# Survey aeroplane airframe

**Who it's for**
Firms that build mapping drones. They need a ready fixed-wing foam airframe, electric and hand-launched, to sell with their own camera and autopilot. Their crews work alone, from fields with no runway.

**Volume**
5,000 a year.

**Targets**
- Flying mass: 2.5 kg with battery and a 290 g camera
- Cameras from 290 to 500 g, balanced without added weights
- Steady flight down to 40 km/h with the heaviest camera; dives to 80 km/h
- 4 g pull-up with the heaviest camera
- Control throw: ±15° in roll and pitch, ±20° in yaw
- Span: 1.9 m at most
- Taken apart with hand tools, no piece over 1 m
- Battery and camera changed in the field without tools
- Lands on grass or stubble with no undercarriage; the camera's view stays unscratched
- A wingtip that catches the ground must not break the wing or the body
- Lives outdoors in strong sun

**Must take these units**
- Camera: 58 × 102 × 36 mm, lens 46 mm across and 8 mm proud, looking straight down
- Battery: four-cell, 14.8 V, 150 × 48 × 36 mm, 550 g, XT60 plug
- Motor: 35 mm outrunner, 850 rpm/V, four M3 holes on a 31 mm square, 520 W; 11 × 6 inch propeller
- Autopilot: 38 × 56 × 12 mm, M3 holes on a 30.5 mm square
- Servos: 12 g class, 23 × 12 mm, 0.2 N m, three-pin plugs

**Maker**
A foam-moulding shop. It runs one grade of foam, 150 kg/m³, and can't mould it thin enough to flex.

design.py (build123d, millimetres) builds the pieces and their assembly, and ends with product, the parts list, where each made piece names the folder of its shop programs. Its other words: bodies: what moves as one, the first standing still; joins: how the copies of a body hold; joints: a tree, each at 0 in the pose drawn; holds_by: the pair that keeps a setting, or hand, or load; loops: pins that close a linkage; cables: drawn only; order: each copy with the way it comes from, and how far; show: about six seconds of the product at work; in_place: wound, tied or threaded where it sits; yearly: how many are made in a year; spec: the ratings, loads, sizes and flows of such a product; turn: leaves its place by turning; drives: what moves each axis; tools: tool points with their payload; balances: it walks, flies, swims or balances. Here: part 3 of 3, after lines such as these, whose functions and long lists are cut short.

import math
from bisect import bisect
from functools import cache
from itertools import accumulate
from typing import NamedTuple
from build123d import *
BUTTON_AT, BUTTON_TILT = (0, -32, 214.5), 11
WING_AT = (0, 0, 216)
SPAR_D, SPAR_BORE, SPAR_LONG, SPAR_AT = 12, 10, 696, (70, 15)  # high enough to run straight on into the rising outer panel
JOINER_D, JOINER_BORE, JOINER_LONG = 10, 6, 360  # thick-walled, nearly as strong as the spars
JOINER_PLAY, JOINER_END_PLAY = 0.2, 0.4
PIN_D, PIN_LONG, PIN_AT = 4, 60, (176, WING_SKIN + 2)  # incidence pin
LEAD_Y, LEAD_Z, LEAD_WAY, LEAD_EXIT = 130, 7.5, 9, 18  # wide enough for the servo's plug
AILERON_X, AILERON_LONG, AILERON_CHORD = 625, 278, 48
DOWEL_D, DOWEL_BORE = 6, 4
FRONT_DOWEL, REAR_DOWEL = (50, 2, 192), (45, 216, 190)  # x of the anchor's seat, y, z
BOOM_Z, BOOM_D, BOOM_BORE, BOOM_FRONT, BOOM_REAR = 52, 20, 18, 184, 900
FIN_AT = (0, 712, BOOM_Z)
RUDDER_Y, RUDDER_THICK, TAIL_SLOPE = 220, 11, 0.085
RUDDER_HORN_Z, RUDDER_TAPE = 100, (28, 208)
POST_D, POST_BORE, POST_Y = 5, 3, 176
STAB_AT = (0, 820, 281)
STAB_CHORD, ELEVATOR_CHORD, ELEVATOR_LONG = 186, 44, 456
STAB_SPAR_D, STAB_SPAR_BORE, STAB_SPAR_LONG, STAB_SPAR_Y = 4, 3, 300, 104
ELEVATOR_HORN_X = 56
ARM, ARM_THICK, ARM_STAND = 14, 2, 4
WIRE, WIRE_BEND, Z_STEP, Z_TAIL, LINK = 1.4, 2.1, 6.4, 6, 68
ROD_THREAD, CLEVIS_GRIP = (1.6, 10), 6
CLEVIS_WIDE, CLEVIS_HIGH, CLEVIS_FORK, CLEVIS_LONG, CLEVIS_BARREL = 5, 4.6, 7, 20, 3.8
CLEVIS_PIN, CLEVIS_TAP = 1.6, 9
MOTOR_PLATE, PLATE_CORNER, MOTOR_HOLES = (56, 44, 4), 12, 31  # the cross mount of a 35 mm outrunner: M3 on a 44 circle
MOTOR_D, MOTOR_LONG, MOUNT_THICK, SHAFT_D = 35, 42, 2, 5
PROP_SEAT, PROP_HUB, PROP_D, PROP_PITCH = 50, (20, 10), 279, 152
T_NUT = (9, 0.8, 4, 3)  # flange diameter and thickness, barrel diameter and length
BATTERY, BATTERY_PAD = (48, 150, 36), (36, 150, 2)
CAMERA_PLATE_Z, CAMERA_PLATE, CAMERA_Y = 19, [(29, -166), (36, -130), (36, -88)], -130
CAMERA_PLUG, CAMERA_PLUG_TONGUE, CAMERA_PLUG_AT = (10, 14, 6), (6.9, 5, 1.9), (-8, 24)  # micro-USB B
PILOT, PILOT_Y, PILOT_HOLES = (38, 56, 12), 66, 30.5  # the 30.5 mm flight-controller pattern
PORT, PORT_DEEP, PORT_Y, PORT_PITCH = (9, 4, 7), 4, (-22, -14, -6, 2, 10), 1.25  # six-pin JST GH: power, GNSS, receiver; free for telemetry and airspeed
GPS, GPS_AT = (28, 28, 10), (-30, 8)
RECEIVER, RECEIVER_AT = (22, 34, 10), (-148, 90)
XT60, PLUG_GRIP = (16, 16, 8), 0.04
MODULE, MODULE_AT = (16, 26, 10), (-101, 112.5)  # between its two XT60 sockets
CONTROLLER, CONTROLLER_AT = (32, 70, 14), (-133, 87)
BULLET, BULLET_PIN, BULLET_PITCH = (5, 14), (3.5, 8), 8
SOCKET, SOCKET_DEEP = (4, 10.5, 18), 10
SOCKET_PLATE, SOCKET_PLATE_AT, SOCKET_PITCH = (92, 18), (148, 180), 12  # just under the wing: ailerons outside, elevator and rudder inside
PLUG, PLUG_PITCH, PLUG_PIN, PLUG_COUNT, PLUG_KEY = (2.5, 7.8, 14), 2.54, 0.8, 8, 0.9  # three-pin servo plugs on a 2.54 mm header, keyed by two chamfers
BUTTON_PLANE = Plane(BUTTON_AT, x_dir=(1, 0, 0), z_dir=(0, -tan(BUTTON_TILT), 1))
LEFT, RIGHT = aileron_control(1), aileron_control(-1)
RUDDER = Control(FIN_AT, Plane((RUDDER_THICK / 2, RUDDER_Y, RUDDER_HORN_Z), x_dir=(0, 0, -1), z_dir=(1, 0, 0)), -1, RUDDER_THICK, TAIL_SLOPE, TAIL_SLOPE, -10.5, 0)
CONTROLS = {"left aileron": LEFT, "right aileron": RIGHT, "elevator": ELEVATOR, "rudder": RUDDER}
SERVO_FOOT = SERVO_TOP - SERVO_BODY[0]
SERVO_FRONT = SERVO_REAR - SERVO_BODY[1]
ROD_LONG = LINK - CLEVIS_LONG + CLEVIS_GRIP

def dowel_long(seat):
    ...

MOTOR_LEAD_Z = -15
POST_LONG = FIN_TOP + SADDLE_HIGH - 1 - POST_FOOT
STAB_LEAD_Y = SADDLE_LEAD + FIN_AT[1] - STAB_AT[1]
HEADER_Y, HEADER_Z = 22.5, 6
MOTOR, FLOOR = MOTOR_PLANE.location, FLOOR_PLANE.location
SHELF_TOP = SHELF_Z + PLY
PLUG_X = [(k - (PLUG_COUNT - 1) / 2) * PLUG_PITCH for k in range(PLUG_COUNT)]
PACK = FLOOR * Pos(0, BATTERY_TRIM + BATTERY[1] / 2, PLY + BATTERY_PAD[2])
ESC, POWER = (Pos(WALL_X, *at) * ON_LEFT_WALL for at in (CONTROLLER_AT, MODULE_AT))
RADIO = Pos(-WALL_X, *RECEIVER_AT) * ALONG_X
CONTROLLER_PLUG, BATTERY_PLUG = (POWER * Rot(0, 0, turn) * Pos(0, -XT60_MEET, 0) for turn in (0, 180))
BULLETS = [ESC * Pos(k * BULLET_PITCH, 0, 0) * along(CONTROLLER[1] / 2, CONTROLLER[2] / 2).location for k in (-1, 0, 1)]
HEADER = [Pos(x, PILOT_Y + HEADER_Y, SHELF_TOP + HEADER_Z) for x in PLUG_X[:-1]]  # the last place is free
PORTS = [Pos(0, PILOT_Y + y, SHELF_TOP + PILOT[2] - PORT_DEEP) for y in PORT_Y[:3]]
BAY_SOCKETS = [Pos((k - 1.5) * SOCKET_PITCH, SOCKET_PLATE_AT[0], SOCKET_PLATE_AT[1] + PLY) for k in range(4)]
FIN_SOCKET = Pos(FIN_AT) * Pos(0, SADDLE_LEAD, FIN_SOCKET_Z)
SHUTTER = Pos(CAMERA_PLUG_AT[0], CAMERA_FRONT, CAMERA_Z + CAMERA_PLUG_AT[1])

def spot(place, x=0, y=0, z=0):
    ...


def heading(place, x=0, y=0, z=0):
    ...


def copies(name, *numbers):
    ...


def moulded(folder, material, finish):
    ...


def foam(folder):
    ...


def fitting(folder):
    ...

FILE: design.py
def plywood(folder):
    return {"folder": folder, "material": "plywood", "finish": "plywood"}


def carbon(name, diameter, bore, long):
    return {"bought": name, "material": "carbon fibre", "finish": "black plastic", "grams": round(1.55e-3 * math.pi / 4 * (diameter**2 - bore**2) * long, 1)}


def unit(name, finish, grams, **more):
    return {"bought": name, "finish": finish, "grams": grams, **more}


def hinge_tape(long):
    return unit(f"glass-fibre hinge tape 19 mm, two strips of {long}", "#e4e4ea plastic", round(0.006 * long, 1), material="PET", flexible=True)


def thread(male, d, pitch, start, end):
    return [{"male": male, "d": d, "pitch": pitch, "from": start, "to": end}]


def put(names, way, travel):
    return {"put": names if isinstance(names, list) else [names], "from": way, "travel": travel}


def lead(d, finish, *points):
    return {"d": d, "finish": finish, "through": [["airframe", [round(v, 2) for v in p]] for p in points]}


UP, DOWN, AFT, FORWARD, TO_LEFT, TO_RIGHT = [0, 0, 1], [0, 0, -1], [0, 1, 0], [0, -1, 0], [1, 0, 0], [-1, 0, 0]
SERVO = "micro servo 12 g, 4.8 to 6 V, 0.2 N m, 0.12 s per 60 deg, with arm"
OUTRUNNER = "brushless outrunner motor 2820, 850 rpm/V, 14.8 V 40 A, with cross mount and M6 adapter"
BAND = unit("rubber wing band, 130 mm laid flat, stretched to a 2.4 mm cord", "#8a4a24 rubber", 3, material="rubber")
BANDS = ["Lower crossed band-1", "Upper crossed band-1", "Left band-1", "Right band-1"]
POD_HALVES, FIN_HALVES = ["Left pod half-1", "Right pod half-1"], ["Left fin half-1", "Right fin half-1"]
HEADER_PLUGS = copies("Lead plug", *range(1, len(HEADER) + 1))
*BAY_PLUGS, FIN_PLUG = copies("Lead plug", *range(len(HEADER) + 1, len(HEADER) + 6))
MOTOR_WAY, FLOOR_UP = heading(MOTOR, z=1), heading(FLOOR, z=1)

# name: number of its servo and linkage, the surface, its tape, what it is hinged to, throw in degrees
SURFACES = {
    "left aileron": (1, "Aileron-1", "Aileron tape-1", "Left wing-1", 20),
    "right aileron": (2, "Aileron-2", "Aileron tape-2", "Right wing-1", 20),
    "elevator": (3, "Elevator-1", "Elevator tape-1", "Stabiliser-1", 20),
    "rudder": (4, "Rudder-1", "Rudder tape-1", "Left fin half-1", 25),
}
bodies, joints, loops, drives, linkage_joins, servo_step, linkage_steps = {}, [], [], [], [], {}, {}
for name, (n, surface, tape, host, throw) in SURFACES.items():
    c = CONTROLS[name]
    axis, pin, out = heading(c.place, x=1), spot(c.place, *c.pin), heading(c.place, z=-1)
    leverage = -c.pin.Z / ARM
    bodies |= {name: [surface, f"Horn-{n}"], f"{name} servo": [f"Servo arm-{n}"], f"{name} rod": [f"Pushrod-{n}", f"Clevis-{n}"]}
    joints += [
        {"name": name, "type": "hinge", "on": "airframe", "moves": name, "at": spot(c.place), "axis": axis, "range": [-throw, throw], "flexes": tape},
        {"name": f"{name} servo", "type": "hinge", "on": "airframe", "moves": f"{name} servo", "at": spot(c.place * c.axle), "axis": axis},
        {"name": f"{name} rod", "type": "hinge", "on": f"{name} servo", "moves": f"{name} rod", "at": spot(c.place, *c.eye), "axis": axis},
    ]
    loops.append({"between": [f"{name} rod", name], "at": pin, "axis": axis})
    drives.append({"joint": name, "by": [f"Servo case-{n}", f"Servo arm-{n}"], "rated": round(0.1 * leverage, 2), "peak": round(0.2 * leverage, 2), "speed": round(500 / leverage), "brake": False})
    linkage_joins += [[tape, host, "glue"], [tape, surface, "glue"], [f"Horn-{n}", surface, "glue"], [f"Servo case-{n}", host, "glue"]]
    servo_step[name] = put([f"Servo case-{n}", f"Servo arm-{n}"], out, 25)
    linkage_steps[name] = [
        # the second strip of tape goes on with the surface folded back
        {"group": name, "steps": [{"put": [surface]}, put(f"Horn-{n}", heading(c.place * c.horn, z=-1), 8), put(tape, heading(c.place * c.tape, y=-1), 25)]},
        put(f"@{name}", heading(c.place, y=1), 60),
        {"group": f"{name} rod", "steps": [{"put": [f"Pushrod-{n}"]}, put(f"Clevis-{n}", heading(c.place * c.rod, y=1), 10)]},
        {"put": [f"@{name} rod"], "in_place": "threaded"},  # its Z-bend is hooked through the arm by a quarter turn, and the clevis snapped on
    ]


def panel_steps(side, n, inward):
    return [
        {"put": [f"{side} wing-1"]},
        {"group": f"spar {n}", "steps": [{"put": [f"Spar-{n}"]}, put(f"Spar stop-{n}", inward, JOINER_LONG / 2 + 5)]},
        put(f"@spar {n}", DOWN, 25),
        servo_step[f"{side.lower()} aileron"],  # and its lead is laid in the open ribs
        put(f"{side} wing cover-1", DOWN, 30),
        put(f"Root rib-{n}", inward, 5),
        put(f"Band plate-{n}", DOWN, 8),
        put(f"Edge guard-{n}", AFT, 5),
        *linkage_steps[f"{side.lower()} aileron"],
    ]


# The electrics
# 14.8 V, 35 A (40 A peak): battery > XT60 plug, pulled out to stop everything > power module > XT60 plug > speed controller, on 12 AWG wire.
# As on such aeroplanes there is no fuse, which would take the controls with it: the controller cuts the motor alone at stall, low voltage
# and overheat, and the autopilot holds the measured current to the motor's 40 A. The pack is charged out of the aeroplane, cell by cell.
# Motor: three 14 AWG phase leads with bullet plugs from the 60 A controller, which senses the rotor's angle; no encoder or brake.
# 5 V, 3 A (0.5 A drawn): the power module's own regulator > six-core lead, with the pack's voltage and current > autopilot's first port.
# Second port > six cores (5 V, ground, TX, RX, SCL, SDA) > satellite receiver and compass.
# Third port > four cores (5 V, ground, TX, RX) > receiver, which sends the pack's state down to the pilot.
# 5.5 V, 4 A (3.2 A with all servos stalled): the controller's switching regulator > two 22 AWG leads of 3 A each > the header's servo rail.
# Header > three-core extensions (0.8 A stalled) > four sockets under the wing > left aileron, right aileron, rudder and, by one more
# socket in the fin's top, elevator servo, whose potentiometers close their own loops. Header > the camera's shutter.
# The receiver's throttle cut and its failsafe stop the motor through the autopilot and the controller.
PLUG_Y, PLUG_TOP = PILOT_Y + HEADER_Y, SHELF_TOP + HEADER_Z + PLUG[2]
CORE_D, PORT_CORE_D = 1.1, 0.9
CORE_FINISHES = ("black rubber", "red rubber", "white rubber", "yellow rubber", "green rubber", "blue rubber")  # ground, supply, signals
WIRE_X = 3.6  # half the pitch of an XT60's poles


def bundle(top, count, pitch, d, way):
    """Cores that leave a plug's top at their pins, which stand along its y, and run on together."""
    middle = [Vector(p) for p in (spot(top, z=5), *way)]
    legs = [(b - a).normalized() for a, b in zip([top.position, *middle], middle)]
    side, rings = Vector(heading(top, x=1)), []
    for point, before, after in zip(middle, legs, legs[1:] + legs[-1:]):
        ahead = (before + after).normalized()
        side = (side - ahead * side.dot(ahead)).normalized()
        rings.append([point + side.rotate(Axis((0, 0, 0), ahead), (n - (count - 1) / 2) * 360 / count) * (0.52 * d / math.sin(math.pi / count)) for n in range(count)])
    return [lead(d, CORE_FINISHES[n], spot(top, y=(n - (count - 1) / 2) * pitch), *(ring[n] for ring in rings)) for n in range(count)]


def three_core(plug_place, *way, count=3):
    return bundle(plug_place * Pos(0, 0, PLUG[2]), count, PLUG_PITCH, CORE_D, way)


def port_lead(port, count, *way):
    return bundle(port * Pos(0, 0, PORT[2]) * Rot(0, 0, 90), count, PORT_PITCH, PORT_CORE_D, way)


def socket_foot(socket, below=0):
    return spot(socket, z=SOCKET_DEEP - SOCKET[2] - below)


def extension(k, socket):
    x = socket.position.X
    return three_core(HEADER[k], ((PLUG_X[k] + x) / 2, PLUG_Y + 12, PLUG_TOP + 14), (x, SOCKET_PLATE_AT[0] - 14, PLUG_TOP + 18), socket_foot(socket, 8), socket_foot(socket))


def aileron_lead(socket, c):
    """With a loop in the cabin, so that the wing can be lifted to unplug it."""
    end, z = spot(c.place * c.servo, SERVO_FOOT), WING_AT[2] + LEAD_Z
    loop = [(19, 142, 206), (21, 135, 200), (22, 128, 180), (23, 100, 168), (23, 68, 172), (22, 58, 185), (20, 70, 196), (16, 104, 198), (15, LEAD_Y - 8, 204)]
    run = [(LEAD_EXIT - 1, LEAD_Y - 1, z - 9), (LEAD_EXIT + 3, LEAD_Y, z - 1.5), *((x, LEAD_Y, z) for x in (34, 60, 250, 480)), (abs(end[0]) - 20, LEAD_Y, end[2]), (abs(end[0]), LEAD_Y, end[2])]
    return three_core(socket, *((c.hand * x, y, z) for x, y, z in loop + run))


def tail_lead(socket, side, *rest):
    """Laid through the boom and in the open fin; its slack in the cabin lets the plug be drawn up through the wing's bay."""
    x = side * 1.3
    slack = [(side * 6, y, z) for y, z in ((154, 205), (161, 200), (165, 186), (164, 150), (150, 110), (122, 84), (118, 64), (134, 53))]
    boom = [(x, y, BOOM_Z) for y in (168, 186, 210, 400, 700, 780, 800)]
    fin = [(x, FIN_AT[1] + y, BOOM_Z + z) for y, z in ((97, 3), (100.5, 11), (102, 28), (107, 46))]
    return three_core(socket, *slack, *boom, *fin, *rest)


def elevator_lead():
    """The servo's own, looped in the stabiliser's well: the stabiliser lifts 50 before it is unplugged."""
    loop = [(-1, 6, 3), (-8, 10, 1.5), (-15, 16, 0), (-14, 28, 0), (-2, 29, 0), (8, 22, 0), (9, 12, -1), (16, 14, -2), (ELEVATOR_HORN_X - Z_STEP / 2 + SERVO_FOOT, 18, -4)]
    return three_core(FIN_SOCKET, *(spot(Pos(STAB_AT), x, STAB_LEAD_Y + y, z) for x, y, z in loop))


def pole(xt60, side, out=0):
    return spot(xt60, side * WIRE_X, -XT60[1] / 2 - out, XT60[2] / 2)


def battery_lead(side, finish):
    """Long enough for the battery's whole travel."""
    start, z = (spot(PACK, -4 + 4 * side, BATTERY[1] / 2 + out, BATTERY[2] / 2 + 4 * side) for out in (0, 12)), pole(BATTERY_PLUG, -side)[2]
    return lead(4, finish, *start, (2, -64, z - 5), (12, -42, z - 2), (28, -33, z - 1), (40, -41, z), pole(BATTERY_PLUG, -side, 9), pole(BATTERY_PLUG, -side))


def controller_lead(side, finish):
    end = [spot(ESC, -side * WIRE_X - 4, -CONTROLLER[1] / 2 - out, CONTROLLER[2] / 2 + 1) for out in (8, 0)]
    bend = [(39, -162, 110 + side * WIRE_X), (36, -182 - side * 2, 105 + side * 3), (35, -190 - side * WIRE_X, 95), (37, -185 - side * 2, 85 - side * 3)]
    return lead(4, finish, pole(CONTROLLER_PLUG, side), pole(CONTROLLER_PLUG, side, 6), *bend, *end)


def motor_lead(place, k, finish):
    """Along the left wall and up the pylon, with slack there to draw the motor off its plate."""
    x, z = 4 * k, place.position.Z
    wall = [(44, -40, z), (45, 60, 92 + x), (36, 150, 106 + x)]
    pylon = [(x + 6, 195, 116 + k), (x, 222, 130), (x, 230, 165), (x, 230, 194), (x, 233.5, 204)]
    return lead(3, finish, spot(place, z=BULLET[1]), spot(place, z=BULLET[1] + 12), *wall, *pylon, *(spot(MOTOR, x, -MOTOR_LEAD_Z, z) for z in (-MOTOR_PLATE[2], 6.5)))


def regulator_lead(k, count, z):
    """The first of the two carries the throttle signal as well."""
    way = [(PLUG_X[k] + 6, PLUG_Y - 8, PLUG_TOP + 12 + z), (30, 50, PLUG_TOP + 4 + z), (36, 16, SHELF_TOP + 6 + z), (36, 6, 106 + z), (36, -20, 98 + z), (34, -70, 97 + z)]
    return three_core(HEADER[k], *way, *(spot(ESC, 10 + z, CONTROLLER[1] / 2 + out, CONTROLLER[2] - 2) for out in (8, 0)), count=count)


cables = [
    battery_lead(1, "red rubber"),
    battery_lead(-1, "black rubber"),
    controller_lead(1, "red rubber"),
    controller_lead(-1, "black rubber"),
    *(motor_lead(*phase) for phase in zip(BULLETS, (-1, 0, 1), ("red rubber", "black rubber", "blue rubber"))),
    *(core for k, socket in enumerate(BAY_SOCKETS, 1) for core in extension(k, socket)),
    *aileron_lead(BAY_SOCKETS[3], LEFT),
    *aileron_lead(BAY_SOCKETS[0], RIGHT),
    *tail_lead(BAY_SOCKETS[2], 1, *((1.3, FIN_AT[1] + y, BOOM_Z + z) for y, z in ((120, 70), (123, 100), (125, 124), (141, 158), (153, 184))), socket_foot(FIN_SOCKET, 7), socket_foot(FIN_SOCKET)),
    *elevator_lead(),
    *tail_lead(BAY_SOCKETS[1], -1, *((-1.3, FIN_AT[1] + y, BOOM_Z + z) for y, z in ((118, 62), (128, 71), (RUDDER_Y + RUDDER.eye.Y + SERVO_FRONT, 74)))),
    *regulator_lead(5, 3, 0),
    *regulator_lead(6, 2, 3),
    *port_lead(PORTS[0], 6, (3, 36, 143), (14, 0, 138), (26, -40, 128), (29, -82, 119), spot(POWER, 0, 4, MODULE[2] + 6), spot(POWER, 0, 0, MODULE[2])),
    *port_lead(PORTS[1], 6, (-5, 47, 147), (-22, 28, 145), (GPS_AT[0] + 1, GPS_AT[1] + 10, SHELF_TOP + GPS[2] + 7), (GPS_AT[0], GPS_AT[1] + 8, SHELF_TOP + GPS[2])),
    *port_lead(PORTS[2], 4, (-7, 60, 146), (-26, 58, 140), (-34, 52, SHELF_TOP), (-36, 38, 104), (-42, -20, 98), (-42, -90, 94), *(spot(RADIO, 0, RECEIVER[1] / 2 + out, RECEIVER[2] / 2) for out in (12, 0))),
    *three_core(HEADER[0], (-15, PLUG_Y - 2, PLUG_TOP + 11), (-30, 80, PLUG_TOP + 2), (-37, 76, SHELF_TOP), (-40, 56, 90), (-42, -30, 58), (-38, -90, 52), (-37, -160, 52), (-34, -195, 50), (-26, -212, 48), (-14, -212, 46), *(spot(SHUTTER, y=-CAMERA_PLUG[1] - out) for out in (7, 0))),
]

product = {
    "name": "Foam camera aeroplane",
    "yearly": 5000,
    "pieces": {
        "Left pod half": foam("left_pod_half"),
        "Right pod half": foam("right_pod_half"),
        "Hatch": foam("hatch"),
        "Canopy": foam("canopy"),
        "Left wing": foam("left_wing"),
        "Right wing": foam("right_wing"),
        "Left wing cover": foam("left_wing_cover"),
        "Right wing cover": foam("right_wing_cover"),
        "Aileron": foam("aileron"),
        "Left fin half": foam("left_fin_half"),
        "Right fin half": foam("right_fin_half"),
        "Rudder": foam("rudder"),
        "Stabiliser": foam("stabiliser"),
        "Stabiliser cover": foam("stabiliser_cover"),
        "Elevator": foam("elevator"),
        "Turn button": fitting("button"),
        "Button base": fitting("button_base"),
        "Band anchor": fitting("band_anchor"),
        "Boom stop": fitting("boom_stop"),
        "Boom clamp": moulded("boom_clamp", "PA6-GF30", "#f0561c plastic"),
        "Edge guard": moulded("edge_guard", "ASA", "#e4e4ea plastic"),
        "Fin collar": fitting("fin_collar"),
        "Post tee": fitting("post_tee"),
        "Tail saddle": fitting("tail_saddle"),
        "Horn": moulded("horn", "PA6", "white plastic"),
        "Clevis": unit("nylon snap clevis for an M1.6 rod", "white plastic", 0.3, material="PA6", flexible=True, threads=thread(False, ROD_THREAD[0], 0.35, [0, -CLEVIS_LONG, 0], [0, CLEVIS_TAP - CLEVIS_LONG, 0])),
        "Pushrod": {"folder": "pushrod", "material": "stainless spring steel 301", "finish": "stainless steel", "threads": thread(True, ROD_THREAD[0], 0.35, [0, ROD_LONG, 0], [0, ROD_LONG - ROD_THREAD[1], 0])},
        "Battery floor": plywood("battery_floor"),
        "Floor bearer": plywood("floor_bearer"),
        "Socket plate": plywood("socket_plate"),
        "Anchor plate": plywood("anchor_plate"),
        "Band plate": plywood("band_plate"),
        "Camera plate": plywood("camera_plate"),
        "Shelf": plywood("shelf"),
        "Boom former": plywood("boom_former"),
        "Motor plate": plywood("motor_plate"),
        "Hatch tongue": plywood("hatch_tongue"),
        "Spar stop": plywood("spar_stop"),
        "Root rib": {**plywood("root_rib"), "finish": "walnut"},  # bare birch, of which only the edge shows, scorched brown by the laser
        "Boom": carbon("roll-wrapped carbon tube 20 x 18, supplied cut, notched and drilled", BOOM_D, BOOM_BORE, BOOM_REAR - BOOM_FRONT),
        "Spar": carbon("carbon tube 12 x 10", SPAR_D, SPAR_BORE, SPAR_LONG),
        "Joiner": carbon("carbon tube 9.8 x 6, ground to slide in a 10 bore", JOINER_D - JOINER_PLAY, JOINER_BORE, JOINER_LONG),
        "Front dowel": carbon(f"carbon tube 6 x 4, {dowel_long(FRONT_DOWEL)} long", DOWEL_D, DOWEL_BORE, dowel_long(FRONT_DOWEL)),

        "Rear dowel": carbon(f"carbon tube 6 x 4, {dowel_long(REAR_DOWEL)} long", DOWEL_D, DOWEL_BORE, dowel_long(REAR_DOWEL)),
        "Incidence pin": carbon("carbon rod 4", PIN_D, 0, PIN_LONG),
        "Fin post": carbon("carbon tube 5 x 3", POST_D, POST_BORE, POST_LONG),
        "Stabiliser spar": carbon("carbon tube 4 x 3", STAB_SPAR_D, STAB_SPAR_BORE, STAB_SPAR_LONG),
        # four of the same band, each drawn as it is stretched
        **{band[:-2]: {**BAND, "bought": f"{BAND['bought']} ({band[:-7].lower()})"} for band in BANDS},
        "Aileron tape": hinge_tape(AILERON_LONG),
        "Elevator tape": hinge_tape(ELEVATOR_LONG),
        "Rudder tape": hinge_tape(RUDDER_TAPE[1] - RUDDER_TAPE[0]),
        "Servo case": unit(SERVO, "black plastic", 11),
        "Servo arm": unit(SERVO, "white plastic", 1),
        "Motor stator": unit(OUTRUNNER, "black plastic", 88, material="aluminium"),
        "Motor rotor": unit(OUTRUNNER, "aluminium", 62, material="aluminium", threads=thread(True, 6, 1, [0, 0, PROP_SEAT + 21], [0, 0, PROP_SEAT + 9])),
        "Propeller": unit("pusher propeller 11 x 6 inch, glass-filled nylon", "light grey plastic", 22, material="PA6-GF30"),
        "Battery": unit("lithium polymer battery 4S 14.8 V 5500 mAh 30C, with balance lead", "#28508c plastic", 550),
        "Battery strap": unit("hook-and-loop cinch strap with buckle, 16 x 280", "black fabric", 4, material="fabric", flexible=True),
        "Battery pad": unit("self-adhesive hook-and-loop pad 36 x 150, both halves", "black fabric", 4, material="fabric"),
        "Thumb screw": unit("knurled thumb screw DIN 464 M3 x 8", "zinc steel", 3.7, material="steel", threads=thread(True, 3, 0.5, [0, 0, 0], [0, 0, -8])),
        "Camera pad": unit("self-adhesive sponge pad 30 x 20 x 14", "black rubber", 1, material="foam"),
        "Camera pane": unit("hard-coated acrylic camera window 55 x 1.5", "clear", 4.2, material="acrylic"),
        "Camera plug": unit("micro-USB plug of the shutter lead", "black plastic", 1.5),
        "Power module": unit("power module 14.8 V 60 A with two XT60 sockets, voltage and current sensor, and short-circuit-proof 5 V 3 A regulator", "yellow plastic", 18),
        "Motor plug": unit("bullet plug 3.5 mm 60 A, sleeved", "black plastic", 1.2),
        "Lead socket": unit("three-pin servo socket, 2.54 mm pitch", "black plastic", 1),
        "Boom grommet": unit("grommet sleeve for an 11 hole, 9 bore", "black rubber", 0.2, material="rubber"),
        "Stabiliser spacer": unit("nylon spacer 5 x 3.2 x 14", "white plastic", 0.2, material="PA6"),
        "Battery plug": unit("XT60 plug 60 A", "yellow plastic", 4),
        "Controller plug": unit("XT60 plug 60 A", "yellow plastic", 4),
        "Speed controller": unit("brushless speed controller 60 A, 14.8 V, with 5.5 V 4 A regulator on two leads, stall, low-voltage and overheat protection", "red plastic", 60),
        "Autopilot": unit("flight controller 5 V with gyroscopes, accelerometers and barometer, five JST GH ports and a separate servo rail", "#1c5a78 plastic", 28),
        "Receiver": unit("radio receiver 2.4 GHz with telemetry downlink, 5 V", "dark grey plastic", 12),
        "Satellite receiver": unit("GNSS receiver with compass, 5 V", "dark grey plastic", 16),
        "Lead plug": unit("three-pin servo plug, 2.54 mm pitch", "black plastic", 1),
        "Port plug": unit("six-pin latching plug JST GH, 1.25 mm pitch", "white plastic", 0.2),
        "Camera": unit("compact mapping camera, 20 megapixels, with its own cell", "dark grey plastic", 290),
        "Blind nut": unit("blind nut (T-nut) M3", "zinc steel", 0.6, material="steel", threads=thread(False, 3, 0.5, [0, 0, -T_NUT[1]], [0, 0, T_NUT[3]])),
        "Stabiliser washer": unit("large washer ISO 7093 M3", "zinc steel", 0.3, material="steel"),
        "Magnet": {"bought": "MAGNET 8x2"},
        "Friction ring": {"bought": "ORING 5x1.5"},
        "Button washer": {"bought": "ISO7089 M3", "finish": "blackened steel"},
        "Button screw": {"bought": "TAPPING 2.2x6.5", "finish": "blackened steel"},
        "Saddle insert": {"bought": "INSERT M3x4"},
        "Clamp washer": {"bought": "ISO7089 M3"},
        "Motor screw": {"bought": "ISO7045 M3x8"},
        "Clamp screw": {"bought": "ISO7045 M3x16"},
        "Autopilot screw": {"bought": "ISO7045 M3x16"},
        "Stabiliser screw": {"bought": "ISO7045 M3x20"},
        "Nut": {"bought": "ISO10511 M3"},
        "Lock washer": {"bought": "DIN137 M3"},
        "Propeller washer": {"bought": "ISO7089 M6"},
        "Propeller nut": {"bought": "ISO7040 M6"},
    },
    "bodies": {
        "airframe": POD_HALVES,
        "propeller": ["Motor rotor-1", "Propeller-1", "Propeller washer-1", "Propeller nut-1"],
        "turn button": ["Turn button-1"],
        **bodies,
    },
    "joins": [
        [*POD_HALVES, "glue"],
        *([part, half, "glue"] for part in ("Floor bearer-1", "Camera plate-1", "Camera pane-1", "Shelf-1", "Socket plate-1", "Boom former-1", "Motor plate-1", "Button base-1", "Boom clamp-1", "Front dowel-1", "Rear dowel-1") for half in POD_HALVES),
        # prongs on their flanges bite into the wood
        *([f"Blind nut-{n}", ("Motor plate-1", "Shelf-1", "Floor bearer-1")[(n - 1) // 4], "press"] for n in range(1, 10)),
        *([f"Anchor plate-{n}", half, "glue"] for n, half in enumerate(POD_HALVES, 1)),
        *([f"Band anchor-{n}", part, "glue"] for n in (1, 2) for part in ("Front dowel-1", f"Anchor plate-{n}")),
        *([f"Band anchor-{n}", part, "glue"] for n, half in enumerate(POD_HALVES, 3) for part in ("Rear dowel-1", half)),
        ["Hatch tongue-1", "Hatch-1", "glue"],
        # it lies on the sill, held down by its tongue and the turn button
        *(["Hatch-1", half, "rests"] for half in POD_HALVES),
        *([f"Magnet-{n}", "Hatch-1" if n < 3 else "Canopy-1", "glue"] for n in range(1, 5)),
        ["Magnet-1", "Magnet-3", "magnet"],
        ["Magnet-2", "Magnet-4", "magnet"],
        *([part, f"{side} wing-1", "glue"] for n, side in ((1, "Left"), (2, "Right")) for part in (f"Spar-{n}", f"{side} wing cover-1", f"Root rib-{n}", f"Band plate-{n}", f"Edge guard-{n}")),
        *([f"Edge guard-{n}", f"Band plate-{n}", "glue"] for n in (1, 2)),
        ["Incidence pin-1", "Right wing-1", "glue"],
        *([f"Spar stop-{n}", f"Spar-{n}", "glue"] for n in (1, 2)),
        # the bands are stretched over the wing and hooked on the anchors
        *([band, part, "tie"] for band, wings, anchors in zip(BANDS, (("Left", "Right"), ("Left", "Right"), ("Left",), ("Right",)), ((1, 4), (2, 3), (1, 3), (2, 4))) for part in (*(f"{side} wing-1" for side in wings), *copies("Band anchor", *anchors))),
        ["Boom stop-1", "Boom former-1", "glue"],
        ["Boom clamp-1", "Boom-1", "clamp"],
        *([part, "Boom-1", "glue"] for part in ("Fin collar-1", "Post tee-1", *FIN_HALVES)),
        [*FIN_HALVES, "glue"],
        *(["Fin post-1", part, "glue"] for part in ("Post tee-1", "Tail saddle-1", *FIN_HALVES)),
        *(["Tail saddle-1", half, "glue"] for half in FIN_HALVES),
        *([insert, "Tail saddle-1", "press"] for insert in copies("Saddle insert", 1, 2)),  # set hot
        *(["Lead socket-5", half, "glue"] for half in FIN_HALVES),
        *([socket, "Socket plate-1", "glue"] for socket in copies("Lead socket", 1, 2, 3, 4)),
        ["Boom grommet-1", "Boom-1", "glue"],
        *([part, "Stabiliser-1", "glue"] for part in ("Stabiliser spar-1", "Stabiliser cover-1", *copies("Stabiliser spacer", 1, 2))),
        *linkage_joins,
        # the battery and the electronics lie on self-adhesive hook-and-loop tape, and peel off
        ["Satellite receiver-1", "Shelf-1", "glue"],
        ["Receiver-1", "Right pod half-1", "glue"],
        *([part, "Left pod half-1", "glue"] for part in ("Speed controller-1", "Power module-1")),
        *(["Battery pad-1", part, "glue"] for part in ("Battery-1", "Battery floor-1")),
        *([strap, part, "tie"] for strap in copies("Battery strap", 1, 2) for part in ("Battery-1", "Battery floor-1")),
        ["Camera pad-1", "Battery floor-1", "glue"],
        # plugs hold by their sprung contacts, and pull out by hand
        *([xt60, "Power module-1", "press"] for xt60 in ("Battery plug-1", "Controller plug-1")),
        *([lead_plug, "Autopilot-1", "press"] for lead_plug in HEADER_PLUGS + copies("Port plug", 1, 2, 3)),
        *([lead_plug, f"Lead socket-{n}", "press"] for n, lead_plug in enumerate([*BAY_PLUGS, FIN_PLUG], 1)),
        *([motor_plug, "Speed controller-1", "press"] for motor_plug in copies("Motor plug", 1, 2, 3)),
        ["Camera plug-1", "Camera-1", "press"],
    ],
    "joints": [
        {"name": "propeller", "type": "hinge", "on": "airframe", "moves": "propeller", "at": spot(MOTOR, z=MOTOR_LONG / 2), "axis": MOTOR_WAY},
        *joints,
        {"name": "turn button", "type": "hinge", "on": "airframe", "moves": "turn button", "at": list(BUTTON_AT), "axis": list(BUTTON_PLANE.z_dir), "holds_by": ["Friction ring-1", "Turn button-1"]},
    ],
    "loops": loops,
    "drives": [{"joint": "propeller", "by": ["Motor stator-1", "Motor rotor-1"], "rated": 0.38, "peak": 0.43, "speed": 60000, "brake": False}, *drives],
    "tools": [{"on": "Camera plate-1", "at": [0, CAMERA_Y, CAMERA_PLATE_Z], "payload_kg": 0.5}],  # the camera is part of it
    "balances": True,
    "cables": cables,
    "order": [
        {"put": ["Right pod half-1"]},
        {"group": "motor plate", "steps": [{"put": ["Motor plate-1"]}, put(copies("Blind nut", 1, 2, 3, 4), heading(MOTOR, z=-1), 6)]},
        put("@motor plate", TO_LEFT, 40),
        {"group": "shelf", "steps": [{"put": ["Shelf-1"]}, put(copies("Blind nut", 5, 6, 7, 8), DOWN, 6)]},
        put("@shelf", TO_LEFT, 60),
        {"group": "former", "steps": [{"put": ["Boom former-1"]}, put("Boom stop-1", FORWARD, 15)]},
        put("@former", TO_LEFT, 60),
        {"group": "bearer", "steps": [{"put": ["Floor bearer-1"]}, put("Blind nut-9", heading(FLOOR, z=-1), 6)]},
        put("@bearer", TO_LEFT, 60),
        {"group": "sockets", "steps": [{"put": ["Socket plate-1"]}, put(copies("Lead socket", 1, 2, 3, 4), DOWN, 16)]},
        put("@sockets", TO_LEFT, 60),
        put(["Camera plate-1", "Boom clamp-1", "Button base-1"], TO_LEFT, 60),
        put("Receiver-1", TO_LEFT, 60),
        # the controller and the power module are plugged together on the open left half, and the motor's leads laid along it
        {"group": "left half", "steps": [
            {"put": ["Left pod half-1"]},
            {"group": "controller", "steps": [{"put": ["Speed controller-1"]}, put(copies("Motor plug", 1, 2, 3), AFT, 12)]},
            put("@controller", TO_RIGHT, 60),
            {"group": "module", "steps": [{"put": ["Power module-1"]}, put("Controller plug-1", FORWARD, 10)]},
            put("@module", TO_RIGHT, 60),
        ]},
        put("@left half", TO_LEFT, 70),
        put("Camera pane-1", DOWN, 20),
        put(["Front dowel-1", "Rear dowel-1"], TO_LEFT, 135),
        put("Anchor plate-1", TO_LEFT, 20),
        put("Anchor plate-2", TO_RIGHT, 20),
        put(copies("Band anchor", 1, 3), TO_LEFT, 20),
        put(copies("Band anchor", 2, 4), TO_RIGHT, 20),
        put(["Motor stator-1", "Motor rotor-1"], MOTOR_WAY, 20),
        put(copies("Lock washer", 1, 2, 3, 4), MOTOR_WAY, 50),
        put(copies("Motor screw", 1, 2, 3, 4), MOTOR_WAY, 50),
        {"group": "fin", "steps": [
            {"put": ["Boom-1"]},
            put("Fin collar-1", AFT, 220),
            put("Boom grommet-1", UP, 10),
            put("Post tee-1", AFT, 30),
            put("Fin post-1", UP, 55),
            put("Left fin half-1", TO_LEFT, 25),
            # both tail leads are run down the straight boom and laid in the open half, before the other closes over them
            servo_step["rudder"],
            put("Lead socket-5", TO_RIGHT, 10),
            put("Right fin half-1", TO_RIGHT, 45),
            {"group": "saddle", "steps": [{"put": ["Tail saddle-1"]}, put(copies("Saddle insert", 1, 2), UP, 6)]},
            put("@saddle", UP, 12),
            *linkage_steps["rudder"],
        ]},
        put("@fin", AFT, 120),
        put(copies("Clamp washer", 1, 2), TO_LEFT, 10),
        put(copies("Clamp screw", 1, 2), TO_LEFT, 18),
        put(copies("Clamp washer", 3, 4), TO_RIGHT, 10),
        put(copies("Nut", 1, 2), TO_RIGHT, 10),
        {"group": "stabiliser", "steps": [{"put": ["Stabiliser-1"]}, put("Stabiliser spar-1", DOWN, 15), put("Stabiliser cover-1", DOWN, 15), put(copies("Stabiliser spacer", 1, 2), DOWN, 16), servo_step["elevator"], *linkage_steps["elevator"]]},
        put(FIN_PLUG, UP, 12),  # with the stabiliser held above it
        put("@stabiliser", UP, 30),
        put(copies("Stabiliser washer", 1, 2), UP, 12),
        put(copies("Lock washer", 9, 10), UP, 12),
        put(copies("Stabiliser screw", 1, 2), UP, 36),
        {"put": ["Satellite receiver-1"], "path": [[0, 0, 5], [-GPS_AT[0], 0, 0], [0, 60, 0], [0, 0, 110]]},
        put("Autopilot-1", UP, 130),
        put(copies("Lock washer", 5, 6, 7, 8), UP, 130),
        put(copies("Autopilot screw", 1, 2, 3, 4), UP, 130),
        put(copies("Port plug", 1, 2, 3), UP, 130),
        put(HEADER_PLUGS[::2], UP, 130),
        put(HEADER_PLUGS[1::2], UP, 130),
        {"group": "camera", "steps": [{"put": ["Camera-1"]}, put("Camera plug-1", FORWARD, 8)]},
        put("@camera", UP, 170),
        {"group": "battery", "steps": [
            {"put": ["Battery floor-1"]},
            put("Camera pad-1", heading(FLOOR, z=-1), 5),
            put("Battery pad-1", FLOOR_UP, 5),
            put("Battery-1", FLOOR_UP, 10),
            {"put": copies("Battery strap", 1, 2), "in_place": "wound"},
        ]},
        {"put": ["@battery"], "path": [heading(FLOOR, y=32), [0, 0, 75], [0, -20, 0], [0, 0, 110]]},
        put("Thumb screw-1", FLOOR_UP, 130),
        {"put": ["Battery plug-1"], "path": [[0, 9, 0], [-20, 0, 0], [0, -8, 0], [0, 0, 110]]},
        {"group": "wing", "steps": [
            *panel_steps("Right", 2, TO_LEFT),
            put("Incidence pin-1", TO_LEFT, 35),
            put("Joiner-1", TO_LEFT, JOINER_LONG / 2 + 5),
            {"group": "left panel", "steps": panel_steps("Left", 1, TO_RIGHT)},
            put("@left panel", TO_LEFT, JOINER_LONG / 2 + 5),
        ]},
        put(BAY_PLUGS, UP, 40),  # with the wing held above them
        put("@wing", UP, 50),
        *({"put": [band], "in_place": "wound"} for band in BANDS),  # stretched and hooked on
        put("Propeller-1", MOTOR_WAY, 25),
        put("Propeller washer-1", MOTOR_WAY, 15),
        put("Propeller nut-1", MOTOR_WAY, 12),
        {"group": "hatch", "steps": [{"put": ["Hatch-1"]}, put("Hatch tongue-1", DOWN, 5), put(copies("Magnet", 1, 2), UP, 6)]},
        {"put": ["@hatch"], "turn": {"at": [0, -262, 122], "axis": TO_LEFT, "angle": 25}, "path": [[0, 18, 14], [0, 0, 80]]},
        {"group": "canopy", "steps": [{"put": ["Canopy-1"]}, put(copies("Magnet", 3, 4), DOWN, 6)]},
        put("@canopy", UP, 50),
        *(put(part, list(BUTTON_PLANE.z_dir), 15) for part in ("Turn button-1", "Friction ring-1", "Button washer-1", "Button screw-1")),
    ],
    "show": [
        {"move": {"propeller": 720, "elevator": 15}, "seconds": 1.2},
        {"move": {"propeller": 2160, "elevator": 5, "left aileron": 20, "right aileron": -20, "rudder": 25}, "seconds": 1.4, "steady": True},
        {"move": {"propeller": 3960, "left aileron": -20, "right aileron": 20, "rudder": -25}, "seconds": 1.6, "steady": True},
        {"move": {"propeller": 5040, "elevator": -18, "left aileron": 0, "right aileron": 0, "rudder": 0}, "seconds": 1, "steady": True},
        {"move": {"propeller": 5400, "elevator": 0}, "seconds": 1},
    ],
    "spec": {
        "size": [1720, 1300, None],
        "grams": 2500,
        "volts": 14.8,
        "watts": 520,
        # 4 g at the mass as drawn on each panel, 21 N m at the root; full thrust; the tail's download
        "loads": [
            {"on": "Spar-1", "newtons": 56, "way": UP, "at": [370, SPAR_AT[0], WING_AT[2] + SPAR_AT[1]]},
            {"on": "Spar-2", "newtons": 56, "way": UP, "at": [-370, SPAR_AT[0], WING_AT[2] + SPAR_AT[1]]},
            {"on": "Motor stator-1", "newtons": 22, "way": heading(MOTOR, z=-1), "at": spot(MOTOR, z=MOTOR_LONG / 2)},
            {"on": "Stabiliser-1", "newtons": 10, "way": DOWN, "at": spot(Pos(STAB_AT), y=STAB_CHORD / 3)},
        ],
    },
}
